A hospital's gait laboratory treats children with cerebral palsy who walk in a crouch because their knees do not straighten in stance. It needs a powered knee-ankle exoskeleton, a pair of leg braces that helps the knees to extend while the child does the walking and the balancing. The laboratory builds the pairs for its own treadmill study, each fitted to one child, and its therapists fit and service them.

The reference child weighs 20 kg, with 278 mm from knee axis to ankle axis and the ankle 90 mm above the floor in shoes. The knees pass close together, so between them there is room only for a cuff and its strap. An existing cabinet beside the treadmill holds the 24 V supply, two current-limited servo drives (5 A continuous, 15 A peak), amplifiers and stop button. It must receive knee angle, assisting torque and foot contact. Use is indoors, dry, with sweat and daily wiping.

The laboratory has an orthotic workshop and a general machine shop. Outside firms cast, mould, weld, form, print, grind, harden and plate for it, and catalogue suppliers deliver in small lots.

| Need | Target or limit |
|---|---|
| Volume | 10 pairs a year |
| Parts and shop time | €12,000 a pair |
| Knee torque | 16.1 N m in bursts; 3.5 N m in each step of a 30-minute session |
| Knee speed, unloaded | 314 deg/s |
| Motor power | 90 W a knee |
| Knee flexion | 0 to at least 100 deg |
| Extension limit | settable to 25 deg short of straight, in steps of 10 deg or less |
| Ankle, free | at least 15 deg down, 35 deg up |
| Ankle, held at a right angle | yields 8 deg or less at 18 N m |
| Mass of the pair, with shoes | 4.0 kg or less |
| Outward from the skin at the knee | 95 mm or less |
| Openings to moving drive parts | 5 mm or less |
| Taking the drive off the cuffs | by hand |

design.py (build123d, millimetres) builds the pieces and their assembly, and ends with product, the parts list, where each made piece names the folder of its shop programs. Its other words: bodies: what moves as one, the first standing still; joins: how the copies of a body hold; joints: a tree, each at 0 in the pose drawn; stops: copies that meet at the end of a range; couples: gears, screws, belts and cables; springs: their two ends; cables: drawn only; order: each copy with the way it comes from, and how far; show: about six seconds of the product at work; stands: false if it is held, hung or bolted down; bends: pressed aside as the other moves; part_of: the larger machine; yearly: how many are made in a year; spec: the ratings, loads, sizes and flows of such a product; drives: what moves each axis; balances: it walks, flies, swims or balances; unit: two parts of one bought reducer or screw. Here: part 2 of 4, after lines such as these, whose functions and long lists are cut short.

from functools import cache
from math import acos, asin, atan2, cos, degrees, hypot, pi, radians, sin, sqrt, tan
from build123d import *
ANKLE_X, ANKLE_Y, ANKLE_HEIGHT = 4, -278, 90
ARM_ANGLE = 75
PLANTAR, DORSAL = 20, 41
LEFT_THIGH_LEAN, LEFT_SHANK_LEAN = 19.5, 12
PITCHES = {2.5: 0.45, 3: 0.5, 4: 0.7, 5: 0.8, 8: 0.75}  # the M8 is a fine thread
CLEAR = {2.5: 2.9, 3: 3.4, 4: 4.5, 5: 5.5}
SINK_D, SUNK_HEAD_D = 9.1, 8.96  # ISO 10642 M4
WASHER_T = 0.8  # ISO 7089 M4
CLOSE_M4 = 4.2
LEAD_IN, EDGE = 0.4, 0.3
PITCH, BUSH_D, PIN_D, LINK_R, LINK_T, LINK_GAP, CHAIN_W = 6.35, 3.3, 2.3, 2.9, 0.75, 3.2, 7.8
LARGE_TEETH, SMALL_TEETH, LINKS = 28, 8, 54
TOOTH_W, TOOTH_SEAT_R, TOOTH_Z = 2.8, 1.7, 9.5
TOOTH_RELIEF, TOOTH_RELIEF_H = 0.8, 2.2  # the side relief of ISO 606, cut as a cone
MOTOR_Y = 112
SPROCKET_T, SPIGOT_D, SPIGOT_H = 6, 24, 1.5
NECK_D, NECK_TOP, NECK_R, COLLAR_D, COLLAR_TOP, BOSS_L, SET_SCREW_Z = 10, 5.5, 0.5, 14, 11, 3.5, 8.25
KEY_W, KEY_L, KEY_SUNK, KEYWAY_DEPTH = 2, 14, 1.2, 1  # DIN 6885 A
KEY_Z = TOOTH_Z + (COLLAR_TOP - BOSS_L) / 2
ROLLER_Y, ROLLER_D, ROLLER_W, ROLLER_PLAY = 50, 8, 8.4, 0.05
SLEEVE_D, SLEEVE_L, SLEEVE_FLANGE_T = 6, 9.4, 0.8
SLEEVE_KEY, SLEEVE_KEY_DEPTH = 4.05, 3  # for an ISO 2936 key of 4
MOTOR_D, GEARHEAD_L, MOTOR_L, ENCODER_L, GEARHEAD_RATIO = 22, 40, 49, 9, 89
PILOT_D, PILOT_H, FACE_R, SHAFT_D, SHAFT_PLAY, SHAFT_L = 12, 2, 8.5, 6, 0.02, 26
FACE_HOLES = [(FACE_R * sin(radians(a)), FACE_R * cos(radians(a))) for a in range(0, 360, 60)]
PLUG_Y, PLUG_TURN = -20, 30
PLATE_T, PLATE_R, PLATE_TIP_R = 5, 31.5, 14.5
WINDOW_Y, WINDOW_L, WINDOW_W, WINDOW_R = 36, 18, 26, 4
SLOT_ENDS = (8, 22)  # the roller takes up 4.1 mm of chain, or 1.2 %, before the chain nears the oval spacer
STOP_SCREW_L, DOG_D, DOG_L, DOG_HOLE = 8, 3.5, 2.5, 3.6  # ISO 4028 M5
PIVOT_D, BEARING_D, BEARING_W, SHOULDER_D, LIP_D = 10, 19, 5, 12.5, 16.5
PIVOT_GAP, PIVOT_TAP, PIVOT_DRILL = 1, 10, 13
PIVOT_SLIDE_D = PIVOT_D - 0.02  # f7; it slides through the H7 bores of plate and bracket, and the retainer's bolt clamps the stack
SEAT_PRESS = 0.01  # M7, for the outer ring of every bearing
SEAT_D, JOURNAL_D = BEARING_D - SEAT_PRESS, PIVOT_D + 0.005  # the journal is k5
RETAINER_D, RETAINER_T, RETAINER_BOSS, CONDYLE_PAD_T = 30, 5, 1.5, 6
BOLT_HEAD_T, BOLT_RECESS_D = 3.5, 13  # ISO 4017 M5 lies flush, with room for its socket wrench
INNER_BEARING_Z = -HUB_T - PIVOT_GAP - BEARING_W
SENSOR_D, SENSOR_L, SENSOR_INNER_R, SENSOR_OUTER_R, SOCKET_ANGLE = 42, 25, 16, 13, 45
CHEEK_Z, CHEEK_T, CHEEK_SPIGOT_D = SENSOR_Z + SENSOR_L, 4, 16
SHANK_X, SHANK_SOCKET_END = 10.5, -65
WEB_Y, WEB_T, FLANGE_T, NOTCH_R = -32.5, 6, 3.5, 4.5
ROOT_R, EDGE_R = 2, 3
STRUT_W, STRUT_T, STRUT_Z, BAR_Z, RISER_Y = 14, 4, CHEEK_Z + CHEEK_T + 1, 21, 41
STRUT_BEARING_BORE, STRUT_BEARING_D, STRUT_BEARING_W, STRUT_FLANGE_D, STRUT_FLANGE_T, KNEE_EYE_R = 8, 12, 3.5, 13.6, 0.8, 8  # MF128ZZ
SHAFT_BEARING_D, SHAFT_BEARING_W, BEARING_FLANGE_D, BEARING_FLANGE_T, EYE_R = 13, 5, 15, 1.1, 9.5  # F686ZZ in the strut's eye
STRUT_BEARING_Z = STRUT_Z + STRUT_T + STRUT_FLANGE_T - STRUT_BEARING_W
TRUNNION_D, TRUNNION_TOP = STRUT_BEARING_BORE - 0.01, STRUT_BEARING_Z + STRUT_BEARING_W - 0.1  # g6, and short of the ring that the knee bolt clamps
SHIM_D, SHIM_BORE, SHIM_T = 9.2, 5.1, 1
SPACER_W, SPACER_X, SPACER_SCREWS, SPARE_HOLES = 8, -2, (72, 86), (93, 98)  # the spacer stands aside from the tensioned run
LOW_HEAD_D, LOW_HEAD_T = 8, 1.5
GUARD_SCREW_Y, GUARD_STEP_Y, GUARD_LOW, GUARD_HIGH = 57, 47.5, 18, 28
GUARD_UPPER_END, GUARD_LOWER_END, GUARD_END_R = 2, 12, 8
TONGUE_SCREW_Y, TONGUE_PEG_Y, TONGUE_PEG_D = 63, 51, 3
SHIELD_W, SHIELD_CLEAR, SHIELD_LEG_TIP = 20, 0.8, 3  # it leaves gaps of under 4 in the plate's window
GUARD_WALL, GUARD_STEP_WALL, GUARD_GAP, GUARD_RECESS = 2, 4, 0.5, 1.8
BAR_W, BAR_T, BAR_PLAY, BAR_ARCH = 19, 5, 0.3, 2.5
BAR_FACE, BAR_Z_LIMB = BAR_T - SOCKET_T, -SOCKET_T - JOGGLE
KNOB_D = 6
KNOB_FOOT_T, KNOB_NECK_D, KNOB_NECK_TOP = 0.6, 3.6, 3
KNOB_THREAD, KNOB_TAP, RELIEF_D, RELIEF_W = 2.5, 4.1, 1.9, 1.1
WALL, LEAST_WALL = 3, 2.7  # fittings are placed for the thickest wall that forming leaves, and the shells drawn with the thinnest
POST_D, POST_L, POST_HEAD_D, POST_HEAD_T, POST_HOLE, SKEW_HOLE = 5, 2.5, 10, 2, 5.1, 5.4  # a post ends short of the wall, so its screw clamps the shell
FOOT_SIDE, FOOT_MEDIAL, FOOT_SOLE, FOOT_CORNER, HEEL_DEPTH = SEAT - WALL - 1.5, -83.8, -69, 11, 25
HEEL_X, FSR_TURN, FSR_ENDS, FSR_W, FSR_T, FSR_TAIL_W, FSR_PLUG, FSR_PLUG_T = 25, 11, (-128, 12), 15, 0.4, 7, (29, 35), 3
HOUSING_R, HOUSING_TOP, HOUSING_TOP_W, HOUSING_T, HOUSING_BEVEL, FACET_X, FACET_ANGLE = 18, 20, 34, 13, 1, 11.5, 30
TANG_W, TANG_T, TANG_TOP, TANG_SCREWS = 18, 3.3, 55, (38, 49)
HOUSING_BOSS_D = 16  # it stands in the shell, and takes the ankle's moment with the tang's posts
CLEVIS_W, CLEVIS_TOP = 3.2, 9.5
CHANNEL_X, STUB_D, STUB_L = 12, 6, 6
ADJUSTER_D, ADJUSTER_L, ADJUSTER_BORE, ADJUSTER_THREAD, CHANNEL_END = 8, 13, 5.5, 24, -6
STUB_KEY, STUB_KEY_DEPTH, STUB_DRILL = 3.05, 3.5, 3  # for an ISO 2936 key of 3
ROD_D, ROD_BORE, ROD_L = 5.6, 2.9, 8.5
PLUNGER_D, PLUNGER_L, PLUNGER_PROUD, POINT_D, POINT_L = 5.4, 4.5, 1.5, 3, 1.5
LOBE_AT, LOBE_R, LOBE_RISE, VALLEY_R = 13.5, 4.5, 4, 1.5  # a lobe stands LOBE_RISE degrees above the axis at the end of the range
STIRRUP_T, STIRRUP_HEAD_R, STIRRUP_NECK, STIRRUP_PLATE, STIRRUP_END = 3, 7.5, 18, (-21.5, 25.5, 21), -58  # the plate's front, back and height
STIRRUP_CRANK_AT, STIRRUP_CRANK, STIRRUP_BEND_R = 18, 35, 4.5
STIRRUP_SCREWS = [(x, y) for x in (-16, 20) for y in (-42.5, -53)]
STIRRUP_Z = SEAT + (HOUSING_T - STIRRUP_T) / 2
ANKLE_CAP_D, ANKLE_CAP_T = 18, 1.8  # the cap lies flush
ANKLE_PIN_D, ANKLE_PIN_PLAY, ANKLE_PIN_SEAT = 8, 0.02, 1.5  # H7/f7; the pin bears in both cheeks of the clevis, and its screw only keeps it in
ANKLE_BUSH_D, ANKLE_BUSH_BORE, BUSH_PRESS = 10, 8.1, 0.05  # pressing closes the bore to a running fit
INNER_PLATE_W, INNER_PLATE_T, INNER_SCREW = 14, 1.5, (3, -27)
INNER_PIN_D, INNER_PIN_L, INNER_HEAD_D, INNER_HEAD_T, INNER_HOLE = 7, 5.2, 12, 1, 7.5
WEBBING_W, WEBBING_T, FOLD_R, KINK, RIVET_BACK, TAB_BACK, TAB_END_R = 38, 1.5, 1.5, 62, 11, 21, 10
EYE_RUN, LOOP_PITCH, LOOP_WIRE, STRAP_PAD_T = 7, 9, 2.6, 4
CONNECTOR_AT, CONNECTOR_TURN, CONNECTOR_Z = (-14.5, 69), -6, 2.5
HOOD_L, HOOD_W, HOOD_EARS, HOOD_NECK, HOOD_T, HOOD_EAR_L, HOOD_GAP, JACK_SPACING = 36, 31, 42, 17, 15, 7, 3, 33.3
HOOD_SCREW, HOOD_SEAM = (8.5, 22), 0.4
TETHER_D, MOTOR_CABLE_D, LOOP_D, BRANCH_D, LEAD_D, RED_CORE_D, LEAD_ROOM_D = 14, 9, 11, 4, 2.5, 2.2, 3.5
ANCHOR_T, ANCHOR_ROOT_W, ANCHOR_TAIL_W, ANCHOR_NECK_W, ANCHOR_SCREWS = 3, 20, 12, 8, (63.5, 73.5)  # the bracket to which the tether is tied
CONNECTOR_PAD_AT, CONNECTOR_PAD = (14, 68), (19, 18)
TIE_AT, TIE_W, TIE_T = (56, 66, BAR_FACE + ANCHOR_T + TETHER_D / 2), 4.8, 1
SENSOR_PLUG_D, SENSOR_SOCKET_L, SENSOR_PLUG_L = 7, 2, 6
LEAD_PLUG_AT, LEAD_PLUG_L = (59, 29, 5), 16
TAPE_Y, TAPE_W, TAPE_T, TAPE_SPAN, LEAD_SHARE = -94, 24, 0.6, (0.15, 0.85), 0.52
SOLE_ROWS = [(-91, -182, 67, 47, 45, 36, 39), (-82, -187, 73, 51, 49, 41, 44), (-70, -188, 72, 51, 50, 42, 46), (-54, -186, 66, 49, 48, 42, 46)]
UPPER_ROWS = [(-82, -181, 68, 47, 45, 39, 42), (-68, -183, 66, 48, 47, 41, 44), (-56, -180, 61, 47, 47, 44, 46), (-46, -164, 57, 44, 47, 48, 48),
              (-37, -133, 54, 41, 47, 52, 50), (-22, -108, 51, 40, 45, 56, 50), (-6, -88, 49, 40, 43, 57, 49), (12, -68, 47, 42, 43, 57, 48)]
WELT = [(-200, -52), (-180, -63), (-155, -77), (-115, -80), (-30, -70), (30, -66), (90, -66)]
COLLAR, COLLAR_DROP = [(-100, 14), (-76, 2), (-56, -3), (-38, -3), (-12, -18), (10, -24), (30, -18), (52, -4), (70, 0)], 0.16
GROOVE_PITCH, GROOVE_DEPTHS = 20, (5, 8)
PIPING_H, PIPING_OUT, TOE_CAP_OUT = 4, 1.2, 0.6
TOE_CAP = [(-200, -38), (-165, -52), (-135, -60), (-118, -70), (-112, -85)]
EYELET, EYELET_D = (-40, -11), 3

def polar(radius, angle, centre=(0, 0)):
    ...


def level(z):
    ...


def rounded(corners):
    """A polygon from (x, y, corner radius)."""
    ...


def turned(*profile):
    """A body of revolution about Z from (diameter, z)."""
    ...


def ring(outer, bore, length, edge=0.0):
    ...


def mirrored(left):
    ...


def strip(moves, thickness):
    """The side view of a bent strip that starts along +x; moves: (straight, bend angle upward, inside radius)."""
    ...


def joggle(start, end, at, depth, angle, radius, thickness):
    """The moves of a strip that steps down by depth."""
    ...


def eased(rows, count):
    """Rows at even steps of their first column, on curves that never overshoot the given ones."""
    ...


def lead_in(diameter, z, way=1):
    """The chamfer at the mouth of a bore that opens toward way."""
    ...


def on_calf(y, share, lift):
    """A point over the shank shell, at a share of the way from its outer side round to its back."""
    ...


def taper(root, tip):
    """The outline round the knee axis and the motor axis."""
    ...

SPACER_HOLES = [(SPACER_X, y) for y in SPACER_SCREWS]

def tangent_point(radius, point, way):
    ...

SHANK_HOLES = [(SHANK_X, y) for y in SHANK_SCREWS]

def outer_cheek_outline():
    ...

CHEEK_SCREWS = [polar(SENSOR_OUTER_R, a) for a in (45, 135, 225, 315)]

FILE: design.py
@cache
def make_left_outer_cheek():
    top, web, end = CHEEK_Z + CHEEK_T, WEB_Y - WEB_T, SHANK_SOCKET_END - 1
    with BuildPart() as cheek:
        with BuildSketch(Plane.YZ):
            add(rounded([(SENSOR_D, top, 0), (web, top, EDGE_R), (web, BAR_FACE + FLANGE_T, ROOT_R), (end, BAR_FACE + FLANGE_T, 0), (end, BAR_FACE, 0),
                         (WEB_Y, BAR_FACE, EDGE_R), (WEB_Y, CHEEK_Z, ROOT_R), (SENSOR_D, CHEEK_Z, 0)]))
        extrude(amount=SENSOR_D, both=True)
        extrude(outer_cheek_outline(), amount=2 * top, both=True, mode=Mode.INTERSECT)
        add(turned((0, CHEEK_Z), (CHEEK_SPIGOT_D, CHEEK_Z), (CHEEK_SPIGOT_D, CHEEK_Z - SPIGOT_H + LEAD_IN), (CHEEK_SPIGOT_D - 2 * LEAD_IN, CHEEK_Z - SPIGOT_H), (0, CHEEK_Z - SPIGOT_H)))
        add(turned((0, top), (SHIM_D, top), (SHIM_D, STRUT_BEARING_Z), (TRUNNION_D, STRUT_BEARING_Z), (TRUNNION_D, TRUNNION_TOP - EDGE),
                   (TRUNNION_D - 2 * EDGE, TRUNNION_TOP), (0, TRUNNION_TOP)))  # the trunnion of the strut's bearing
        Hole(5 / 2)
        with Locations(*[(*c, top) for c in CHEEK_SCREWS], *[(*c, BAR_FACE + FLANGE_T) for c in SHANK_HOLES]):
            CounterSinkHole(CLEAR[4] / 2, SINK_D / 2, CHEEK_T + 1, 90)
    return cheek.part


def make_right_outer_cheek():
    return mirrored(make_left_outer_cheek())


PIVOT_START, PIVOT_END = INNER_BEARING_Z + 0.5, TOOTH_Z + BEARING_W
PIVOT_PROFILE = [(PIVOT_SLIDE_D - 1, PIVOT_START), (PIVOT_SLIDE_D, PIVOT_START + 0.5), (PIVOT_SLIDE_D, PLATE_T), (SHOULDER_D, PLATE_T), (SHOULDER_D, TOOTH_Z),
                 (JOURNAL_D, TOOTH_Z), (JOURNAL_D, PIVOT_END - 0.5), (JOURNAL_D - 1, PIVOT_END)]


def make_knee_pivot():
    tap_end, drill_end = PIVOT_START + PIVOT_TAP, PIVOT_START + PIVOT_DRILL
    return turned((0, drill_end + 1.25), (4.2, drill_end), (4.2, tap_end), (5, tap_end), (5, PIVOT_START), *PIVOT_PROFILE, (0, PIVOT_END))


def make_pivot_spacer():
    return ring(SHOULDER_D, PIVOT_D + 0.1, PIVOT_GAP)


RETAINER_PROFILE = [(RETAINER_D - 1, 0), (RETAINER_D, 0.5), (RETAINER_D, RETAINER_T), (SHOULDER_D, RETAINER_T), (SHOULDER_D, RETAINER_T + RETAINER_BOSS)]


def make_retainer():
    return turned((CLEAR[5], BOLT_HEAD_T), (BOLT_RECESS_D, BOLT_HEAD_T), (BOLT_RECESS_D, 0), *RETAINER_PROFILE, (CLEAR[5], RETAINER_T + RETAINER_BOSS))


BAR_END = MOTOR_Y + EYE_R
STRUT_SEATS = [(STRUT_BEARING_D - SEAT_PRESS, 0, STRUT_Z + STRUT_T), (SHAFT_BEARING_D - SEAT_PRESS, MOTOR_Y, BAR_Z + STRUT_T)]  # bore, Y, top


def strut_outline():
    with BuildSketch() as outline:
        with Locations((0, MOTOR_Y / 2)):
            SlotCenterToCenter(MOTOR_Y, STRUT_W, rotation=90)
        Circle(KNEE_EYE_R)
        with Locations((0, MOTOR_Y)):
            Circle(EYE_R)
        fillet([v for v in outline.vertices() if 1 < v.Y < MOTOR_Y - 1], 8)
    return outline.sketch


def strut_slot(y):
    """It reaches across to the spacer of either leg."""
    with BuildSketch() as outline:
        with Locations((0, y)):
            SlotCenterToCenter(2 * abs(SPACER_X), CLEAR[4])
    return outline.sketch


def make_strut():
    """Its two bearings locate it on their shafts; flat-headed screws then clamp it to the spacer where it has settled."""
    top, bar_top, far = STRUT_Z + STRUT_T, BAR_Z + STRUT_T, RISER_Y + STRUT_T
    with BuildPart() as strut:
        with BuildSketch(Plane.YZ):
            add(rounded([(-STRUT_W, top, 0), (-STRUT_W, STRUT_Z, 0), (RISER_Y, STRUT_Z, ROOT_R), (RISER_Y, BAR_Z, EDGE_R), (BAR_END + 1, BAR_Z, 0),
                         (BAR_END + 1, bar_top, 0), (far, bar_top, ROOT_R), (far, top, EDGE_R)]))
        extrude(amount=STRUT_W, both=True)
        extrude(strut_outline(), amount=2 * top, mode=Mode.INTERSECT)
        for bore, y, z in STRUT_SEATS:
            with Locations((0, y)):
                Hole(bore / 2)
                add(lead_in(bore, z), mode=Mode.SUBTRACT)
        with Locations((0, GUARD_SCREW_Y), (0, TONGUE_SCREW_Y)):
            Hole(3 / 2)
        with Locations(*[(0, y) for y in (TONGUE_PEG_Y, *SPARE_HOLES)]):
            Hole(CLEAR[3] / 2)
        for y in SPACER_SCREWS:
            extrude(strut_slot(y), amount=top, mode=Mode.SUBTRACT)
    return strut.part


def spacer_outline(width=SPACER_W):
    with BuildSketch() as outline:
        with Locations((0, sum(SPACER_SCREWS) / 2)):
            SlotCenterToCenter(SPACER_SCREWS[1] - SPACER_SCREWS[0], width, rotation=90)
    return outline.sketch


def make_oval_spacer():
    with BuildPart() as spacer:
        extrude(spacer_outline(), amount=BAR_Z - PLATE_T)
        with Locations(*[(0, y) for y in SPACER_SCREWS]):
            Hole(4 / 2)
    return spacer.part


def make_knee_shim():
    return ring(SHIM_D, SHIM_BORE, SHIM_T)


@cache
def make_left_guard():
    root, tip = PLATE_R + GUARD_GAP, PLATE_TIP_R + GUARD_GAP
    far, bar_top = MOTOR_Y + 2 * tip, BAR_Z + STRUT_T
    side = lambda high, step, low: rounded([(-root, -1, 0), (far, -1, 0), (far, high, 0), (step, high, 0), (step, low, 0), (-root, low, 0)])
    with BuildPart() as room:  # its roof lies on the strut
        extrude(taper(root, tip), amount=GUARD_HIGH)
        extrude(Plane.YZ * side(bar_top, GUARD_STEP_Y + GUARD_STEP_WALL, GUARD_LOW - GUARD_WALL), amount=2 * root, both=True, mode=Mode.INTERSECT)
    with BuildPart() as guard:
        extrude(Pos(0, 0, GUARD_GAP) * taper(root + GUARD_WALL, tip + GUARD_WALL), amount=GUARD_HIGH - GUARD_GAP)
        chamfer(guard.faces().sort_by(Axis.Z)[-1].edges(), 0.5)
        extrude(Plane.YZ * side(GUARD_HIGH, GUARD_STEP_Y, GUARD_LOW), amount=2 * root, both=True, mode=Mode.INTERSECT)
        add(room.part, mode=Mode.SUBTRACT)
        with Locations((0, MOTOR_Y, bar_top)):  # room for the bearing's flange and the screws' heads
            Cylinder(BEARING_FLANGE_D / 2 + 1, 2 * GUARD_RECESS, mode=Mode.SUBTRACT)
        extrude(Pos(SPACER_X, 0, bar_top) * spacer_outline(LOW_HEAD_D + 2), amount=GUARD_RECESS, mode=Mode.SUBTRACT)
        with Locations((0, GUARD_SCREW_Y, bar_top)):
            Hole(CLEAR[3] / 2)
        with Locations((*SPACER_HOLES[0], bar_top)):  # a key reaches the strut's screw
            Hole(3 / 2)
        with BuildSketch():  # open behind the knee, round the sensor and for the strut
            add(rounded([(0, GUARD_UPPER_END, 0), (0, 8, 0), (-root - 1, GUARD_LOWER_END, GUARD_END_R), (2 - root, root, 0), (-root - 4, root, 0), (-root - 4, -2 * root, 0),
                         (root + 4, -2 * root, 0), (root + 4, GUARD_UPPER_END, 0)]))
            Circle(SENSOR_D / 2 + 1)
        extrude(amount=GUARD_HIGH, mode=Mode.SUBTRACT)
        Box(2 * root, GUARD_LOWER_END + GUARD_END_R, GUARD_LOW - GUARD_WALL, align=(Align.MAX, Align.MIN, Align.MIN), mode=Mode.SUBTRACT)  # the rim ends square under the rounded corner
        with BuildSketch():
            Rectangle(STRUT_W + 1, GUARD_STEP_Y + GUARD_STEP_WALL + 1, align=(Align.CENTER, Align.MIN))
        extrude(amount=bar_top, mode=Mode.SUBTRACT)
    return guard.part


def make_right_guard():
    return mirrored(make_left_guard())


def make_guard_tongue():
    """It stays on the strut and covers the sprocket's teeth in the slot by which the guard comes off; a peg in the strut clocks it."""
    low, near, far = GUARD_LOW - GUARD_WALL, WINDOW_Y - WINDOW_L / 2, WINDOW_Y + WINDOW_L / 2 - GUARD_GAP
    with BuildPart() as tongue:
        with BuildSketch(level(PLATE_T)):  # the shield that keeps fingers out of the plate's window
            add(rounded([(-SHIELD_W / 2, near, 0), (SHIELD_W / 2, near, 0), (SHIELD_W / 2, far, 2), (-SHIELD_W / 2, far, 2)]))
        extrude(amount=-GUARD_WALL)
        with BuildSketch(level(PLATE_T)):  # its leg tapers between the runs of the chain
            half = [(STRUT_W / 2, near, 0), (STRUT_W / 2, WINDOW_Y - 2, 2), (SHIELD_LEG_TIP / 2, far, 1)]
            add(rounded(half + [(-x, y, r) for x, y, r in half[::-1]]))
        extrude(amount=low - PLATE_T)
        Hole(tip_radius(LARGE_TEETH) + SHIELD_CLEAR)
        with BuildSketch(level(low)):
            Rectangle(STRUT_W, SPACER_SCREWS[0] - SPACER_W / 2 - GUARD_GAP, align=(Align.CENTER, Align.MIN))
            Circle(SENSOR_D / 2 + 1, mode=Mode.SUBTRACT)
            with Locations((0, TONGUE_SCREW_Y)):
                Circle(CLEAR[3] / 2, mode=Mode.SUBTRACT)
        extrude(amount=BAR_Z - low)
        with BuildSketch(level(GUARD_LOW)):
            Rectangle(STRUT_W, RISER_Y, align=(Align.CENTER, Align.MIN))
        extrude(amount=BAR_Z, mode=Mode.SUBTRACT)
        with BuildSketch(level(BAR_Z)):
            with Locations((0, TONGUE_PEG_Y)):
                Circle(TONGUE_PEG_D / 2)
        extrude(amount=STRUT_T - 1)
    return tongue.part


def anchor_outline():
    """It lies on the thigh upright under the connectors, and its notched tail under the tether."""
    middle, (x, y, _), root, tail, step = sum(ANCHOR_SCREWS) / 2, TIE_AT, ANCHOR_ROOT_W / 2, ANCHOR_TAIL_W / 2, CONNECTOR_PAD_AT[0] + CONNECTOR_PAD[0] / 2
    with BuildSketch() as outline:
        add(rounded([(-BAR_W / 2, middle - root, 2), (step, middle - root, 0), (x - 12, y - tail, 0), (x + 7, y - tail, 2),
                     (x + 7, y + tail, 2), (x - 12, y + tail, 0), (step, middle + root, 8), (-BAR_W / 2, middle + root, 2)]))
        with Locations((x, y)), GridLocations(0, ANCHOR_NECK_W + tail, 1, 2):
            RectangleRounded(TIE_W + 1.6, tail, 0.5, mode=Mode.SUBTRACT)
        with Locations(*[(0, y) for y in ANCHOR_SCREWS]):
            Circle(CLEAR[4] / 2, mode=Mode.SUBTRACT)
    return outline.sketch


def make_tether_bracket():
    with BuildPart() as bracket:
        extrude(anchor_outline(), amount=ANCHOR_T)
    return bracket.part


# ---------------------------------------------------------------- chain stage

def pitch_radius(teeth):
    return PITCH / 2 / sin(pi / teeth)


def tip_radius(teeth):
    return PITCH * (0.6 + 1 / tan(pi / teeth)) / 2


def sprocket_outline(teeth):
    """The mean of the smallest and the largest tooth gap of ISO 606, with one seat on +Y."""
    step, reach, tip = 360 / teeth, pitch_radius(teeth), tip_radius(teeth)
    seating, flank = 130 - 90 / teeth, BUSH_D * (0.12 * (teeth + 2) + 0.008 * (teeth ** 2 + 180)) / 2
    x, y = polar(TOOTH_SEAT_R + flank, 180 - seating / 2, (reach, 0))
    mouth = degrees(atan2(y, x) - acos((x ** 2 + y ** 2 + tip ** 2 - flank ** 2) / (2 * hypot(x, y) * tip)))
    with BuildSketch() as outline:
        with BuildLine():
            for angle in (90 + k * step for k in range(teeth)):
                fall, rise = (polar(TOOTH_SEAT_R, angle + 180 + way * seating / 2, polar(reach, angle)) for way in (1, -1))
                RadiusArc(polar(tip, angle - mouth), fall, -flank)
                ThreePointArc(fall, polar(reach - TOOTH_SEAT_R, angle), rise)
                RadiusArc(rise, polar(tip, angle + mouth), -flank)
                RadiusArc(polar(tip, angle + mouth), polar(tip, angle + step - mouth), -tip)
        make_face()
    return outline.sketch


def toothed_disc(teeth):
    """The teeth taper on both sides, and so lead the chain's inner plates in."""
    tip, full = 2 * tip_radius(teeth), 2 * (tip_radius(teeth) - TOOTH_RELIEF_H)
    with BuildPart() as disc:
        extrude(sprocket_outline(teeth), amount=TOOTH_W)
        for z, way in ((0, 1), (TOOTH_W, -1)):
            add(turned((full, z), (2 * tip - full, z), (2 * tip - full, z + 2 * way * TOOTH_RELIEF)), mode=Mode.SUBTRACT)
    return disc.part


SPROCKET_SCREWS = [polar(SENSOR_INNER_R, a) for a in (45, 135, 225, 315)]


def make_large_sprocket():
    top = SPROCKET_T + SPIGOT_H
    with BuildPart() as sprocket:
        add(toothed_disc(LARGE_TEETH))
        add(turned((0, 0), (SENSOR_D, 0), (SENSOR_D, SPROCKET_T), (SPIGOT_D, SPROCKET_T), (SPIGOT_D, top - LEAD_IN), (SPIGOT_D - 2 * LEAD_IN, top), (0, top)))
        with Locations(Rot(180, 0, 0)):
            CounterBoreHole(LIP_D / 2, SEAT_D / 2, BEARING_W)
            with Locations(*SPROCKET_SCREWS):
                CounterSinkHole(CLEAR[4] / 2, SINK_D / 2, top, 90)
        add(lead_in(SEAT_D, 0, -1), mode=Mode.SUBTRACT)
    return sprocket.part


def make_small_sprocket():
    """Its hub is keyed over its whole length; the set screw bears on the key."""
    with BuildPart() as sprocket:
        add(toothed_disc(SMALL_TEETH))
        add(turned((0, 0), (NECK_D, 0), (NECK_D, NECK_TOP), (COLLAR_D, NECK_TOP), (COLLAR_D, COLLAR_TOP - LEAD_IN), (COLLAR_D - 2 * LEAD_IN, COLLAR_TOP), (0, COLLAR_TOP)))
        add(turned((0, 0), (NECK_D, 0), (NECK_D, EDGE - BOSS_L), (NECK_D - 2 * EDGE, -BOSS_L), (0, -BOSS_L)))
        fillet([e for e in sprocket.edges().filter_by(GeomType.CIRCLE) if abs(e.length - pi * NECK_D) < 0.01 and e.center().Z > -1], NECK_R)
        with BuildSketch():
            Circle(SHAFT_D / 2)
            Rectangle(KEY_W, SHAFT_D / 2 + KEYWAY_DEPTH, align=(Align.CENTER, Align.MIN))
        extrude(amount=COLLAR_TOP, both=True, mode=Mode.SUBTRACT)
        with BuildSketch(Plane.ZX):
            with Locations((SET_SCREW_Z, 0)):
                Circle(3 / 2)
        extrude(amount=COLLAR_D, mode=Mode.SUBTRACT)
    return sprocket.part


def make_tensioner_roller():
    with BuildPart() as roller:
        add(ring(ROLLER_D, SLEEVE_D, ROLLER_W))
        chamfer(roller.edges().filter_by(GeomType.CIRCLE), EDGE)
    return roller.part


SLEEVE_PROFILE = [(SLEEVE_D - ROLLER_PLAY - 0.2, 0), (SLEEVE_D - ROLLER_PLAY, 0.1), (SLEEVE_D - ROLLER_PLAY, SLEEVE_L - SLEEVE_FLANGE_T),
                  (ROLLER_D, SLEEVE_L - SLEEVE_FLANGE_T), (ROLLER_D, SLEEVE_L)]


def make_tensioner_sleeve():
    """The roller's bronze journal; a screw from the plate's inner side draws it down on a washer, while a key holds it by its socket."""
    return keyed(turned((4, 0), *SLEEVE_PROFILE, (4, SLEEVE_L)), SLEEVE_KEY, SLEEVE_L, SLEEVE_KEY_DEPTH)


LEFT_KNEE = LEFT_THIGH_LEAN + LEFT_SHANK_LEAN
RIGHT_KNEE = LEFT_KNEE + 2 * 360 / LARGE_TEETH


def chain_walk(roller_x):
    """The pins from a seat behind the knee, past the roller and round the small sprocket, and how far they overrun the loop."""
    wheels = [((0, 0), pitch_radius(LARGE_TEETH)), ((roller_x, ROLLER_Y), -(ROLLER_D / 2 + LINK_R)), ((0, MOTOR_Y), pitch_radius(SMALL_TEETH))]
    leaves = [degrees(atan2(b[1] - a[1], b[0] - a[0]) - acos((r - s) / hypot(b[0] - a[0], b[1] - a[1]))) for (a, r), (b, s) in zip(wheels, wheels[1:] + wheels[:1])]
    first = -90 + (LEFT_KNEE - ARM_ANGLE) % (360 / LARGE_TEETH)
    arc = lambda k, a, b: (abs(wheels[k][1] * radians(b - a)), lambda t: polar(wheels[k][1], a + (b - a) * t, wheels[k][0]))

    def line(k):
        a, b = (polar(r, leaves[k], c) for c, r in (wheels[k], wheels[(k + 1) % 3]))
        return hypot(b[0] - a[0], b[1] - a[1]), lambda t: (a[0] + (b[0] - a[0]) * t, a[1] + (b[1] - a[1]) * t)

    path = [arc(0, first, leaves[0]), line(0), arc(1, leaves[0], leaves[1]), line(1), arc(2, leaves[1], leaves[2] + 360), line(2), arc(0, leaves[2], first)]
    total = sum(length for length, _ in path)

    def point(s):
        s %= total
        for length, place in path:
            if s <= length:
                return Vector(*place(s / length))
            s -= length

    s, pins = 0, []
    for _ in range(LINKS):
        pins.append(point(s))
        s += PITCH
        for _ in range(6):
            s += PITCH - (point(s) - pins[-1]).length
    return pins, s - total


def tensioned():
    """Where the roller takes up the slack."""
    near, far = SLOT_ENDS
    for _ in range(20):
        middle = (near + far) / 2
        near, far = (near, middle) if chain_walk(middle)[1] > 0 else (middle, far)
    return near


ROLLER_X = tensioned()
CHAIN_PINS = chain_walk(ROLLER_X)[0]
FAR_PIN = max(CHAIN_PINS, key=lambda p: p.Y)
SMALL_PHASE = degrees(atan2(-FAR_PIN.X, FAR_PIN.Y - MOTOR_Y))


def make_chain():
    spans = [Location(((a + b) / 2), (0, 0, degrees(atan2((b - a).Y, (b - a).X)))) for a, b in zip(CHAIN_PINS, CHAIN_PINS[1:] + CHAIN_PINS[:1])]
    parts = []
    for layer, radius in enumerate((LINK_R, LINK_R - 0.3)):
        with BuildSketch() as link:
            with GridLocations(PITCH, 0, 2, 1):
                Circle(radius)
            Rectangle(PITCH, 1.4 * radius)
        leaf = extrude(link.sketch, amount=LINK_T)
        near = LINK_GAP / 2 + layer * LINK_T
        parts += [span * Pos(0, 0, z) * leaf for span in spans[layer::2] for z in (near, -near - LINK_T)]
    pin = turned((0, -CHAIN_W / 2), (PIN_D, -CHAIN_W / 2), (PIN_D, -LINK_GAP / 2), (BUSH_D, -LINK_GAP / 2), (BUSH_D, LINK_GAP / 2),
                 (PIN_D, LINK_GAP / 2), (PIN_D, CHAIN_W / 2), (0, CHAIN_W / 2))
    with BuildPart() as chain:
        add(parts + [Pos(p) * pin for p in CHAIN_PINS])
    return chain.part


# ---------------------------------------------------------------- ankle joint

def housing_outline():
    corner = (HOUSING_TOP_W / 2, HOUSING_TOP)
    side = tangent_point(HOUSING_R, corner, -1)
    with BuildSketch() as outline:
        with BuildLine():
            ThreePointArc((-side[0], side[1]), (0, -HOUSING_R), side)
            Polyline(side, corner, (-corner[0], corner[1]), (-side[0], side[1]))
        make_face()
        fillet(outline.vertices().group_by(Axis.Y)[-1], 2)
    return outline.sketch


def housing_back():
    """The body with the tang that reaches up the shell."""
    with BuildSketch() as outline:
        add(housing_outline())
        with Locations((0, TANG_TOP / 2)):
            RectangleRounded(TANG_W, TANG_TOP, 4)
        fillet([v for v in outline.vertices() if abs(v.Y - HOUSING_TOP) < 0.01 and abs(abs(v.X) - TANG_W / 2) < 0.01], 3.5)
    return outline.sketch


CHANNEL_D = ADJUSTER_D - PITCHES[ADJUSTER_D]

def make_ankle_housing():
    floor = (HOUSING_T - CLEVIS_W) / 2
    with BuildPart() as housing:
        extrude(housing_outline(), amount=HOUSING_T)
        chamfer(housing.faces().sort_by(Axis.Z)[-1].edges(), HOUSING_BEVEL)
        with BuildSketch(Plane.XZ):
            for way in (1, -1):
                Polygon((way * FACET_X, HOUSING_T), (way * 2 * FACET_X, HOUSING_T), (way * 2 * FACET_X, HOUSING_T - FACET_X * tan(radians(FACET_ANGLE))), align=None)
        extrude(amount=2 * HOUSING_TOP, both=True, mode=Mode.SUBTRACT)
        extrude(housing_back(), amount=TANG_T)
        add(turned((0, 0), (HOUSING_BOSS_D, 0), (HOUSING_BOSS_D, LEAD_IN - POST_L), (HOUSING_BOSS_D - 2 * LEAD_IN, -POST_L), (0, -POST_L)))
        with BuildSketch(level(floor)):
            with Locations((0, CLEVIS_TOP)):
                Rectangle(3 * HOUSING_R, 2 * HOUSING_R, align=(Align.CENTER, Align.MAX))
        extrude(amount=CLEVIS_W, mode=Mode.SUBTRACT)
        add(turned((0, -POST_L), (4, -POST_L), (4, floor - ANKLE_PIN_SEAT), (ANKLE_PIN_D, floor - ANKLE_PIN_SEAT), (ANKLE_PIN_D, HOUSING_T - ANKLE_CAP_T - 0.1),
                   (ANKLE_CAP_D + 0.4, HOUSING_T - ANKLE_CAP_T - 0.1), (ANKLE_CAP_D + 0.4, HOUSING_T), (0, HOUSING_T)), mode=Mode.SUBTRACT)
        with Locations(*[Pos(x, 0, HOUSING_T / 2) * Rot(-90, 0, 0) for x in (-CHANNEL_X, CHANNEL_X)]):
            add(turned((0, CHANNEL_END), (CHANNEL_D, CHANNEL_END), (CHANNEL_D, HOUSING_TOP - ADJUSTER_THREAD), (ADJUSTER_D, HOUSING_TOP - ADJUSTER_THREAD),
                       (ADJUSTER_D, TANG_TOP), (0, TANG_TOP)), mode=Mode.SUBTRACT)
        with Locations(*[(0, y, TANG_T) for y in TANG_SCREWS]):
            CounterSinkHole(CLEAR[4] / 2, SINK_D / 2, TANG_T + 1, 90)
    return housing.part


def stirrup_moves():
    return joggle(-STIRRUP_HEAD_R, -STIRRUP_END, STIRRUP_CRANK_AT, STIRRUP_Z - FOOT_SIDE, STIRRUP_CRANK, STIRRUP_BEND_R, STIRRUP_T)


def stirrup_outline(end=STIRRUP_END):
    """Each round lobe bears on the flat face of its plunger, wherever that is set."""
    front, back, high = STIRRUP_PLATE
    half, waist, valley_at = STIRRUP_NECK / 2, 2 - STIRRUP_CRANK_AT, STIRRUP_HEAD_R + VALLEY_R
    ahead = degrees(acos((valley_at ** 2 + LOBE_AT ** 2 - (LOBE_R + VALLEY_R) ** 2) / (2 * valley_at * LOBE_AT)))
    with BuildSketch() as outline:
        with BuildLine():
            crown = []
            for way, swing, edge in ((1, PLANTAR, back), (-1, DORSAL, front)):
                side = lambda p: (way * p.X, p.Y)
                lobe, valley = Vector(*polar(LOBE_AT, LOBE_RISE - swing)), Vector(*polar(valley_at, LOBE_RISE - swing + ahead))
                head, rise = valley * (STIRRUP_HEAD_R / valley_at), lobe + (valley - lobe) * (LOBE_R / (LOBE_R + VALLEY_R))
                flank = lobe + Vector(*tangent_point(LOBE_R, (half - lobe.X, waist - lobe.Y), 1))
                RadiusArc(side(head), side(rise), -way * VALLEY_R)
                ThreePointArc(side(rise), side(lobe + Vector(0, LOBE_R)), side(flank))
                Polyline(side(flank), (way * half, waist), (way * half, end + high), (edge, end + high), (edge, end))
                crown.append(side(head))
            ThreePointArc(crown[0], (0, STIRRUP_HEAD_R), crown[1])
            Line((front, end), (back, end))
        make_face()
        fillet([v for v in outline.vertices() if abs(v.X) > LOBE_AT + LOBE_R], 4)
        fillet([v for v in outline.vertices() if abs(abs(v.X) - half) < 0.01 and v.Y < waist + 0.01], 1.5)
    return outline.sketch


@cache
def make_left_stirrup():
    with BuildPart() as stirrup:
        extrude(Plane((0, STIRRUP_HEAD_R, 0), (0, -1, 0), (-1, 0, 0)) * strip(stirrup_moves(), STIRRUP_T), amount=2 * STIRRUP_NECK, both=True)
        extrude(stirrup_outline(), amount=20, both=True, mode=Mode.INTERSECT)
        Hole(ANKLE_BUSH_D / 2)
        with Locations(*STIRRUP_SCREWS):
            Hole(CLOSE_M4 / 2)
    return stirrup.part


def make_right_stirrup():
    return mirrored(make_left_stirrup())


def make_ankle_bush():
    return ring(ANKLE_BUSH_D + BUSH_PRESS, ANKLE_BUSH_BORE, STIRRUP_T, EDGE)


ANKLE_PIN_L = (HOUSING_T + CLEVIS_W) / 2 + ANKLE_PIN_SEAT
ANKLE_PIN_PROFILE = [(ANKLE_PIN_D - ANKLE_PIN_PLAY - 2 * LEAD_IN, -ANKLE_PIN_L), (ANKLE_PIN_D - ANKLE_PIN_PLAY, LEAD_IN - ANKLE_PIN_L), (ANKLE_PIN_D - ANKLE_PIN_PLAY, -ANKLE_CAP_T),
                     (ANKLE_CAP_D, -ANKLE_CAP_T), (ANKLE_CAP_D, -EDGE), (ANKLE_CAP_D - 2 * EDGE, 0)]


def make_ankle_pivot():
    return turned((CLEAR[4], -ANKLE_PIN_L), *ANKLE_PIN_PROFILE, (SINK_D, 0), (CLEAR[4], (CLEAR[4] - SINK_D) / 2))


ADJUSTER_TOP, ADJUSTER_FLOOR = ADJUSTER_L + STUB_L, PLUNGER_L - PLUNGER_PROUD + ROD_L
ADJUSTER_PROFILE = [(STUB_D - 2 * LEAD_IN, ADJUSTER_TOP), (STUB_D, ADJUSTER_TOP - LEAD_IN), (STUB_D, ADJUSTER_L), (ADJUSTER_D - 2 * LEAD_IN, ADJUSTER_L),
                    (ADJUSTER_D, ADJUSTER_L - LEAD_IN), (ADJUSTER_D, LEAD_IN), (ADJUSTER_D - 2 * LEAD_IN, 0)]
STUB_DRILLED = ADJUSTER_TOP - STUB_KEY_DEPTH - 0.5


def make_adjuster():
    """Its mouth lies at z = 0."""
    body = turned((0, STUB_DRILLED - 0.3 * STUB_DRILL), (STUB_DRILL, STUB_DRILLED), (STUB_DRILL, ADJUSTER_TOP), *ADJUSTER_PROFILE,
                  (ADJUSTER_BORE, 0), (ADJUSTER_BORE, ADJUSTER_FLOOR), (0, ADJUSTER_FLOOR))
    return keyed(body, STUB_KEY, ADJUSTER_TOP, STUB_KEY_DEPTH)


PLUNGER_TOP = PLUNGER_L + POINT_L
PLUNGER_PROFILE = [(POINT_D - 2 * EDGE, PLUNGER_TOP), (POINT_D, PLUNGER_TOP - EDGE), (POINT_D, PLUNGER_L), (PLUNGER_D, PLUNGER_L), (PLUNGER_D, EDGE), (PLUNGER_D - 2 * EDGE, 0)]


def make_plunger():
    """It slides in the adjuster's bore."""
    return turned((0, PLUNGER_TOP), *PLUNGER_PROFILE, (0, 0))


def make_elastomer_rod():
    """It grips the plunger's stem and the adjuster's bore."""
    return ring(ROD_D, ROD_BORE, ROD_L)


INNER_SPAN = hypot(*INNER_SCREW)


def inner_plate_outline():
    with BuildSketch() as outline:
        with Locations((0, -INNER_SPAN / 2)):
            SlotCenterToCenter(INNER_SPAN, INNER_PLATE_W, rotation=90)
        with Locations((0, 0), (0, -INNER_SPAN)):
            Circle(CLOSE_M4 / 2, mode=Mode.SUBTRACT)
    return outline.sketch


def make_inner_pivot_plate():
    with BuildPart() as plate:
        extrude(inner_plate_outline(), amount=INNER_PLATE_T)
    return plate.part


INNER_PIN_PROFILE = [(INNER_PIN_D - 2 * EDGE, 0), (INNER_PIN_D, EDGE), (INNER_PIN_D, INNER_PIN_L), (INNER_HEAD_D, INNER_PIN_L),
                     (INNER_HEAD_D, INNER_PIN_L + INNER_HEAD_T - EDGE), (INNER_HEAD_D - 2 * EDGE, INNER_PIN_L + INNER_HEAD_T)]


def make_inner_pivot():
    return turned((CLOSE_M4, 0), *INNER_PIN_PROFILE, (CLOSE_M4, INNER_PIN_L + INNER_HEAD_T))


# ---------------------------------------------------------------- bought pieces

def keyed(body, across, top, depth):
    with BuildPart() as screw:
        add(body)
        with BuildSketch(level(top)):
            RegularPolygon(across / 2, 6, major_radius=False)
        extrude(amount=-depth, mode=Mode.SUBTRACT)
    return screw.part


def shank_end(d, length):
    return [(0, -length), (0.76 * d, -length), (d, 0.12 * d - length)]


def make_sunk_screw(length):
    """ISO 10642 M4."""
    return keyed(turned(*shank_end(4, length), (4, -2.48), (SUNK_HEAD_D, 0), (0, 0)), 2.5, 0, 1.76)


def make_button_screw(d, length):
    """ISO 7380."""
    head, high, key = {2.5: (4.7, 1.4, 1.5), 3: (5.7, 1.65, 2), 4: (7.6, 2.2, 2.5), 5: (9.5, 2.75, 3)}[d]
    with BuildPart() as screw:
        with BuildSketch(Plane.XZ):
            with BuildLine():
                Polyline((0.21 * head, high), (0, high), *[(w / 2, z) for w, z in shank_end(d, length)], (d / 2, 0), (head / 2, 0), (head / 2, 0.15 * high))
                ThreePointArc((head / 2, 0.15 * high), (0.38 * head, 0.68 * high), (0.21 * head, high))
            make_face()
        revolve(axis=Axis.Z)
    return keyed(screw.part, key, high, 0.6 * high)


def make_set_screw(d, length):
    """ISO 4026."""
    return keyed(turned(*shank_end(d, length), (d, 0), (0, 0)), d / 2, 0, 0.39 * length)


def make_stop_screw():
    """ISO 4028 M5."""
    shoulder = DOG_L - STOP_SCREW_L
    return keyed(turned((0, -STOP_SCREW_L), (DOG_D, -STOP_SCREW_L), (DOG_D, shoulder), (4.2, shoulder), (5, shoulder + LEAD_IN), (5, 0), (0, 0)), 2.5, 0, 3)


def make_strut_screw():
    """M4 x 10 with an ultra-low head."""
    return keyed(turned(*shank_end(4, 10), (4, 0), (LOW_HEAD_D, 0), (LOW_HEAD_D, LOW_HEAD_T - EDGE), (LOW_HEAD_D - 2 * EDGE, LOW_HEAD_T), (0, LOW_HEAD_T)), 2, LOW_HEAD_T, 2)


def make_key():
    """DIN 6885 A; it lies along Z, on the floor of the shaft's keyway."""
    with BuildPart() as key:
        with BuildSketch(Plane.ZX.offset(SHAFT_D / 2 - KEY_SUNK)):
            SlotOverall(KEY_L, KEY_W)
        extrude(amount=KEY_W)
    return key.part


def hexagon(across, high, rest):
    with BuildPart() as part:
        with BuildSketch():
            RegularPolygon(across / 2, 6, major_radius=False)
        extrude(amount=high)
        add(turned((0, 0), (across, 0), (1.16 * across, 0.14 * high), (1.16 * across, 0.86 * high), (across, high), (0, high)), mode=Mode.INTERSECT)
        add(rest)
    return part.part


def make_retainer_bolt():
    """ISO 4017 M5 x 12."""
    return hexagon(8, BOLT_HEAD_T, turned(*shank_end(5, 12), (5, 0), (0, 0)))


def make_washer():
    """ISO 7089 M4."""
    return ring(9, 4.3, WASHER_T)


def make_knob():
    """A tapped ball on a neck, which finger and thumb get under."""
    with BuildPart() as knob:
        with Locations((0, 0, KNOB_NECK_TOP + sqrt(KNOB_D ** 2 - KNOB_NECK_D ** 2) / 2)):
            Sphere(KNOB_D / 2)
        add(turned((0, 0), (KNOB_D, 0), (KNOB_D, KNOB_FOOT_T), (KNOB_NECK_D, 2 * KNOB_FOOT_T), (KNOB_NECK_D, KNOB_NECK_TOP + 1), (0, KNOB_NECK_TOP + 1)))
        add(ring(KNOB_THREAD, 0, KNOB_TAP), mode=Mode.SUBTRACT)
    return knob.part


def make_post(length=POST_L):
    """A slotted, flat-headed sleeve nut; its head bears at z = 0."""
    with BuildPart() as post:
        add(turned((4, -POST_HEAD_T), (POST_HEAD_D - 2, -POST_HEAD_T), (POST_HEAD_D, -1), (POST_HEAD_D, 0), (POST_D, 0), (POST_D, length), (4, length)))
        with Locations((0, 0, -POST_HEAD_T)):
            Box(POST_HEAD_D, 1, 1.6, mode=Mode.SUBTRACT)
    return post.part


def flanged_ring(bore, outer, width, flange_d, flange_t):
    """The outer ring of a bearing, with its shields; its flange lies above z = 0."""
    low = flange_t - width
    return turned((bore, low), (outer - 0.4, low), (outer, low + 0.2), (outer, 0), (flange_d, 0), (flange_d, flange_t), (bore, flange_t))


def make_shaft_bearing_outer_ring():
    return flanged_ring(8.6, SHAFT_BEARING_D, SHAFT_BEARING_W, BEARING_FLANGE_D, BEARING_FLANGE_T)


def make_strut_bearing_outer_ring():
    return flanged_ring(9.7, STRUT_BEARING_D, STRUT_BEARING_W, STRUT_FLANGE_D, STRUT_FLANGE_T)


def make_loop():
    with BuildPart() as loop:
        with BuildLine() as path:
            add(rounded([(x * (WEBBING_W / 2 + 3.5), y * LOOP_PITCH / 2, 3) for x, y in ((-1, -1), (1, -1), (1, 1), (-1, 1))]).wire())
        with BuildSketch(Plane(path.wire() @ 0, z_dir=path.wire() % 0)):
            Circle(LOOP_WIRE / 2)
        sweep(path=path.wire())
    return loop.part


def make_gearhead():
    """The ring gear's case; the three stages inside are not drawn."""
    with BuildPart() as case:
        add(turned((SHAFT_D + 0.1, PILOT_H), (PILOT_D - 0.8, PILOT_H), (PILOT_D - 0.02, PILOT_H - LEAD_IN), (PILOT_D - 0.02, 0), (MOTOR_D - 0.6, 0), (MOTOR_D, -0.3),
                   (MOTOR_D, 0.3 - GEARHEAD_L), (MOTOR_D - 0.6, -GEARHEAD_L), (17, -GEARHEAD_L), (17, -9), (SHAFT_D + 0.1, -9)))
        with Locations(*FACE_HOLES):
            Hole(2.5 / 2, 5)
    return case.part


def make_output_shaft():
    across = SHAFT_D - SHAFT_PLAY
    with BuildPart() as shaft:
        add(turned((0, 9 - GEARHEAD_L), (16, 9 - GEARHEAD_L), (16, -9.2), (across, -9.2), (across, SHAFT_L - LEAD_IN), (across - 2 * LEAD_IN, SHAFT_L), (0, SHAFT_L)))
        with Locations((0, 0, KEY_Z)):
            add(make_key(), mode=Mode.SUBTRACT)
    return shaft.part


def make_motor():
    return turned((4.1, 0), (MOTOR_D - 0.6, 0), (MOTOR_D, -0.3), (MOTOR_D, 0.3 - MOTOR_L), (MOTOR_D - 0.6, -MOTOR_L), (4.1, -MOTOR_L),
                  (4.1, 6 - MOTOR_L), (11, 6 - MOTOR_L), (11, -6), (4.1, -6))


def make_rotor():
    return turned((0, 8.5), (6, 8.5), (6, 1), (4, 1), (4, -6.5), (10, -6.5), (10, 6.5 - MOTOR_L), (4, 6.5 - MOTOR_L), (4, -MOTOR_L - 3),
                  (14, -MOTOR_L - 3), (14, -MOTOR_L - 4), (0, -MOTOR_L - 4))


def make_encoder():
    """With the ribbed socket that takes the motor's loop."""
    with BuildPart() as encoder:
        add(turned((16, 0), (MOTOR_D, 0), (MOTOR_D, 0.6 - ENCODER_L), (MOTOR_D - 1.2, -ENCODER_L), (0, -ENCODER_L), (0, -6), (16, -6)))
        with BuildSketch(level(-ENCODER_L)):
            with Locations((0, PLUG_Y)):
                RectangleRounded(20, 21, 3)
        extrude(amount=ENCODER_L)
        with Locations((0, PLUG_Y - 6, 0), (0, PLUG_Y - 6, -ENCODER_L)), GridLocations(3.5, 0, 5, 1):
            Box(1.2, 12, 2, mode=Mode.SUBTRACT)
        with Locations((0, 2, -ENCODER_L)), PolarLocations(7.5, 3, 90):
            Cylinder(1.2, 1.6, mode=Mode.SUBTRACT)
    return encoder.part


SENSOR_SOCKET = Pos(0, 0, SENSOR_L / 2) * Rot(0, 0, SOCKET_ANGLE) * Rot(0, 90, 0) * Pos(0, 0, SENSOR_D / 2 + SENSOR_SOCKET_L)


def make_torque_sensor():
    with BuildPart() as sensor:
        add(turned((SPIGOT_D + 0.04, 0), (SENSOR_D - 0.8, 0), (SENSOR_D, LEAD_IN), (SENSOR_D, SENSOR_L - LEAD_IN), (SENSOR_D - 0.8, SENSOR_L), (CHEEK_SPIGOT_D + 0.04, SENSOR_L),
                   (CHEEK_SPIGOT_D + 0.04, SENSOR_L - 2), (10, SENSOR_L - 2), (10, 2), (SPIGOT_D + 0.04, 2)))
        with Locations(*[(*c, SENSOR_L) for c in CHEEK_SCREWS], *[(*c, 0) for c in SPROCKET_SCREWS]):
            Hole(4 / 2, 9)
        with Locations(SENSOR_SOCKET):
            Cylinder(SENSOR_PLUG_D / 2, SENSOR_SOCKET_L + 1, align=(Align.CENTER, Align.CENTER, Align.MAX))
    return sensor.part


def make_sensor_plug():
    """A keyed push-pull plug with a ribbed sleeve."""
    with BuildPart() as plug:
        add(turned((0, 0), (SENSOR_PLUG_D, 0), (SENSOR_PLUG_D, SENSOR_PLUG_L - 1), (BRANCH_D + 1, SENSOR_PLUG_L), (0, SENSOR_PLUG_L)))
        with Locations((0, 0, 1), (0, 0, 2.2), (0, 0, 3.4)):
            add(ring(SENSOR_PLUG_D + 1, SENSOR_PLUG_D - 0.6, 0.5), mode=Mode.SUBTRACT)
    return plug.part


def make_hood():
    """Its mouth lies at y = 0, the cable leaves at +Y."""
    half = [(HOOD_W / 2, 0, 0), (HOOD_W / 2, HOOD_L - 10, 6), (HOOD_NECK / 2, HOOD_L, 3)]
    outline = rounded(half + [(-x, y, r) for x, y, r in half[::-1]])
    with BuildPart() as nut_pocket:
        with BuildSketch():
            RegularPolygon(2.4, 6, major_radius=False)
        extrude(amount=-1.5)
    with BuildPart() as hood:
        extrude(outline, amount=HOOD_T / 2, both=True)
        chamfer([e for e in hood.edges() if abs(abs(e.center().Z) - HOOD_T / 2) < 0.01 and e.center().Y > 0.1], 1.2)
        with BuildSketch(Plane.ZX):
            RectangleRounded(HOOD_T - 4, HOOD_EARS, 1.5)
        extrude(amount=HOOD_EAR_L)
        with BuildSketch():  # the seam between its two halves
            add(outline)
            Rectangle(HOOD_EARS, HOOD_EAR_L, align=(Align.CENTER, Align.MIN))
            offset(amount=-HOOD_SEAM, mode=Mode.SUBTRACT)
        extrude(amount=HOOD_SEAM / 2, both=True, mode=Mode.SUBTRACT)
        with Locations(Pos(0, 0, HOOD_T / 2), Rot(0, 180, 0) * Pos(0, 0, HOOD_T / 2)):
            with Locations((0, 11)):
                Box(20, 10, 1.6, mode=Mode.SUBTRACT)
            with Locations((0, 25)):
                Box(7, 8, 2, mode=Mode.SUBTRACT)
            with Locations((-HOOD_SCREW[0], HOOD_SCREW[1])):  # each half shows the head of one screw and the nut of the other
                Cylinder(2.5, 4, mode=Mode.SUBTRACT)
                add(turned((0, -2), (4, -2), (4, -1), (3, -0.5), (0, -0.5)))
                Box(2.6, 0.7, 2.4, mode=Mode.SUBTRACT)
                Box(0.7, 2.6, 2.4, mode=Mode.SUBTRACT)
            with Locations(HOOD_SCREW):
                add(nut_pocket.part, mode=Mode.SUBTRACT)
                add(turned((0, -2), (2.5, -2), (2.5, -0.6), (0, -0.6)))
        with BuildSketch(Plane.ZX):
            with GridLocations(0, JACK_SPACING, 1, 2):
                Circle(2.7 / 2)
        extrude(amount=HOOD_EAR_L, mode=Mode.SUBTRACT)
        with BuildSketch(Plane.ZX.offset(HOOD_EAR_L)):
            with GridLocations(0, JACK_SPACING, 1, 2):
                Circle(2.6)
        extrude(amount=HOOD_L, mode=Mode.SUBTRACT)
        with BuildSketch(Plane.ZX):
            Rectangle(10.5, 25)
        extrude(amount=17, mode=Mode.SUBTRACT)
        with BuildSketch(Plane.ZX):
            Circle(5.2)
        extrude(amount=HOOD_L, mode=Mode.SUBTRACT)
    return hood.part


def d_section(grow):
    return rounded([(-3.9 - grow, -11.2 - grow, 2), (3.9 + grow, -12.3 - grow, 2), (3.9 + grow, 12.3 + grow, 2), (-3.9 - grow, 11.2 + grow, 2)])


def d_insert(grow, hollow, posts):
    """A flange on the hood's mouth, with its D shell toward -Y."""
    with BuildPart() as insert:
        with BuildSketch(Plane.ZX):
            RectangleRounded(12.5, 39.2, 1)
        extrude(amount=-0.8)
        with BuildSketch(Plane.ZX):
            Rectangle(10, 24)
        extrude(amount=5)
        with BuildSketch(Plane.ZX):
            add(d_section(grow))
            if hollow:
                add(d_section(0.05), mode=Mode.SUBTRACT)
        extrude(amount=1 - 2 * HOOD_GAP, mode=Mode.ADD)
        if posts:
            with BuildSketch(Plane.ZX):
                with GridLocations(0, JACK_SPACING, 1, 2):
                    RegularPolygon(2.4, 6, major_radius=False)
            extrude(amount=0.8 - 2 * HOOD_GAP)
        with BuildSketch(Plane.ZX):
            with GridLocations(0, JACK_SPACING, 1, 2):
                Circle((2.5 if posts else 2.7) / 2)
        extrude(amount=-2 * HOOD_GAP, mode=Mode.SUBTRACT)
    return insert.part


def make_leg_plug():
    """Dimples along its shell earth it to the socket."""
    with BuildPart() as plug:
        add(d_insert(0.5, True, True))
        with BuildSketch(level(4.2)), Locations((0, -HOOD_GAP)), GridLocations(4, 0, 5, 1):
            SlotOverall(3, 1.4, rotation=90)
        extrude(amount=1, mode=Mode.SUBTRACT)
        mirror(about=Plane.XY, mode=Mode.INTERSECT)
    return plug.part


def make_tether_socket():
    """The live side has the shrouded contacts."""
    return d_insert(0, False, False)


def make_lead_plug():
    """A mated pair in the foot sensor's lead, which is parted before the uprights leave the shells."""
    with BuildPart() as plug:
        Box(7, LEAD_PLUG_L, 6)
        fillet(plug.edges().filter_by(Axis.Y), 1)
        with Locations((0, 0, 3)):
            Box(3, 8, 2)
        with BuildSketch(Plane.ZX):
            Circle(LEAD_ROOM_D / 2)
        extrude(amount=LEAD_PLUG_L, both=True, mode=Mode.SUBTRACT)
    return plug.part


def make_connector_pad():
    with BuildPart() as pad:
        with BuildSketch():
            RectangleRounded(*CONNECTOR_PAD, 2)
        extrude(amount=CONNECTOR_Z - BAR_FACE - ANCHOR_T)
    return pad.part


def make_foot_sensor():
    """A force-sensitive film with its tail and plug."""
    with BuildPart() as sensor:
        with BuildSketch():
            with Locations((sum(FSR_ENDS) / 2, 0)):
                RectangleRounded(FSR_ENDS[1] - FSR_ENDS[0], FSR_W, 3)
            Rectangle(FSR_PLUG[1], FSR_TAIL_W, align=(Align.MIN, Align.CENTER))
        extrude(amount=FSR_T)
        with Locations((FSR_PLUG[0], 0)):
            Box(FSR_PLUG[1] - FSR_PLUG[0], FSR_TAIL_W, FSR_PLUG_T, align=(Align.MIN, Align.CENTER, Align.MIN))
    return sensor.part


@cache
def make_lead_tape():
    """It lies on the shell and arches over the lead."""
    shares = [TAPE_SPAN[0] + (TAPE_SPAN[1] - TAPE_SPAN[0]) * k / 24 for k in range(25)]
    arch = lambda share: 0.15 + (LEAD_ROOM_D + 0.5) * max(0, 1 - ((share - LEAD_SHARE) / 0.16) ** 2) ** 2
    sections = []
    for y in (TAPE_Y + TAPE_W * k / 4 for k in range(-2, 3)):
        under, over = ([on_calf(y, share, arch(share) + lift) for share in shares] for lift in (0, TAPE_T))
        sections.append(Wire([Edge.make_spline(under), Edge.make_line(under[-1], over[-1]), Edge.make_spline(over[::-1]), Edge.make_line(over[0], under[0])]))
    with BuildPart() as tape:
        add(Solid.make_loft(sections))
    return tape.part


def make_cable_tie():
    """It runs round the tether, which lies along Y, and the neck of the tether bracket; its head lies under the bracket."""
    half, low = ANCHOR_NECK_W / 2, -TETHER_D / 2 - ANCHOR_T
    x, z = tangent_point(TETHER_D / 2, (half, low), 1)
    with BuildPart() as tie:
        with BuildSketch(Plane.XZ):
            with BuildLine():
                ThreePointArc((x, z), (0, TETHER_D / 2), (-x, z))
                Polyline((-x, z), (-half, low), (half, low), (x, z))
            bundle = make_face()
            offset(amount=TIE_T)
            add(bundle, mode=Mode.SUBTRACT)
        extrude(amount=TIE_W / 2, both=True)
        with Locations((0, 0, low)):
            Box(6, TIE_W + 2, 4.5, align=(Align.CENTER, Align.CENTER, Align.MAX))
    return tie.part


def make_branch_tie():
    """It runs round the torque sensor's cable, which lies along Z."""
    with BuildPart() as tie:
        add(ring(BRANCH_D + 2, BRANCH_D, 2.5))
        with Locations((0, BRANCH_D / 2 + 2, 2.5 / 2)):
            Box(3.5, 3, 4)
    return tie.part


def shoe_form(rows, count, less=0.0):
    sections = []
    for y, toe, heel, ball_out, ball_in, ankle_out, ankle_in in eased(rows, count):
        toe, heel = toe + (2.6 if -60 < y else 1.5) * less, heel - less
        along = lambda share, z: Vector(toe + (heel - toe) * share, y, z)
        side = lambda way, ball, ankle: [along(s, way * (w - less)) for s, w in ((0.06, 0.62 * ball), (0.27, ball), (0.52, 0.45 * ball + 0.52 * ankle), (0.76, ankle), (0.94, 0.68 * ankle))]
        points = [along(1, 0), *side(1, ball_out, ankle_out)[::-1], along(0, 0), *side(-1, ball_in, ankle_in)]
        sections.append(Wire([Edge.make_spline(points, periodic=True, parameters=[0, 1, 2.2, 3.6, 5, 6.3, 7.3, 8.3, 9.6, 11, 12.4, 13.6, 14.6])]))
    return Solid.make_loft(sections)


def above(line, drop=0.0):
    """All that lies over a line in the side view, which sinks by drop toward the inner side."""
    with BuildPart() as room:
        with BuildSketch():
            with BuildLine():
                Spline(*line)
                Polyline(line[-1], (line[-1][0], 80), (line[0][0], 80), line[0])
            make_face()
        extrude(amount=80, dir=(0, drop, 1), both=True)
    return room.part


@cache
def shoe_room():
    with BuildPart() as room:
        add(shoe_form(UPPER_ROWS, 12, WALL))
        split(bisect_by=Plane.ZX.offset(FOOT_SOLE))
    return room.part


@cache
def make_left_sole():
    with BuildPart() as sole:
        add(shoe_form(SOLE_ROWS, 5))
        add(above([(-200, -66), (-175, -81), (-140, -88.5), (-100, -90), (-40, -90), (20, -90), (55, -89), (90, -82)]), mode=Mode.INTERSECT)
        add([above(WELT), shoe_room()], mode=Mode.SUBTRACT)
        for k, depth in enumerate(GROOVE_DEPTHS):
            with Locations((k * GROOVE_PITCH - 70, -ANKLE_HEIGHT)), GridLocations(2 * GROOVE_PITCH, 0, 6, 1):
                Box(2.2, 2 * depth, 120, mode=Mode.SUBTRACT)
    return sole.part


@cache
def make_left_upper():
    with BuildPart() as upper:
        add(shoe_form(UPPER_ROWS, 12))
        with BuildPart():  # the toe cap
            add(shoe_form(UPPER_ROWS, 12, -TOE_CAP_OUT))
            with BuildSketch():
                with BuildLine():
                    Spline(*TOE_CAP)
                    Polyline(TOE_CAP[-1], (TOE_CAP[0][0], TOE_CAP[-1][1]), TOE_CAP[0])
                make_face()
            extrude(amount=80, both=True, mode=Mode.INTERSECT)
        with BuildPart():  # the piping along the sole
            add(shoe_form(UPPER_ROWS, 12, -PIPING_OUT))
            add(above([(x, y + PIPING_H) for x, y in WELT]), mode=Mode.SUBTRACT)
        add(above(WELT), mode=Mode.INTERSECT)
        add([above(COLLAR, COLLAR_DROP), shoe_room()], mode=Mode.SUBTRACT)
        for way in (1, -1):
            with BuildSketch():
                with Locations((EYELET[0], EYELET[1] + COLLAR_DROP * 45 * way)):
                    Circle(EYELET_D / 2)
            extrude(amount=way * 80, mode=Mode.SUBTRACT)
        tongue = [Wire([Edge.make_three_point_arc((x + depth, y, -half), (x, y, 0), (x + depth, y, half)),
                        Edge.make_three_point_arc((x + depth, y, half), (x + 5, y, 0), (x + depth, y, -half))])
                  for y, x, depth, half in ((-4, -85, 26, 30), (10, -76, 22, 27), (26, -78, 24, 27), (42, -83, 24, 26), (49, -83, 14, 18))]
        add(Solid.make_loft(tongue))
    return upper.part


@cache
def make_lace():
    """The runs across the instep, and the bow."""
    form = shoe_form(UPPER_ROWS, 12)

    def on_instep(y, z, lift=0.0):
        point, normal = form.find_intersection_points(Axis((-250, y, z), (1, 0, 0)))[0]
        return point + normal * (1.9 + lift)

    rungs = (-33, -25, -17, -9)
    with BuildPart() as lace:
        zigzag = [on_instep(y + 2 * k, 11 * k * (-1) ** i) for i, y in enumerate(rungs) for k in (-2, -1, 0, 1)]
        knot = on_instep(0, 0, 2)
        bow = [(-1, 0, -8), (-2, 4, 0), (-4, 18, 4), (-14, 33, 6), (-27, 32, 6), (-23, 21, 3), (-12, 12, 2), (-8, 3, 8), (-5, -3, 26), (-5, -16, 45),
               (-14, -30, 52), (-28, -26, 47), (-28, -12, 28), (-16, -3, 10)]
        path = Edge.make_spline(zigzag + [knot + Vector(*p) for p in bow])
        add(Solid.sweep(Face(Wire.make_circle(2, Plane(path @ 0, z_dir=path % 0))), path))
    return lace.part
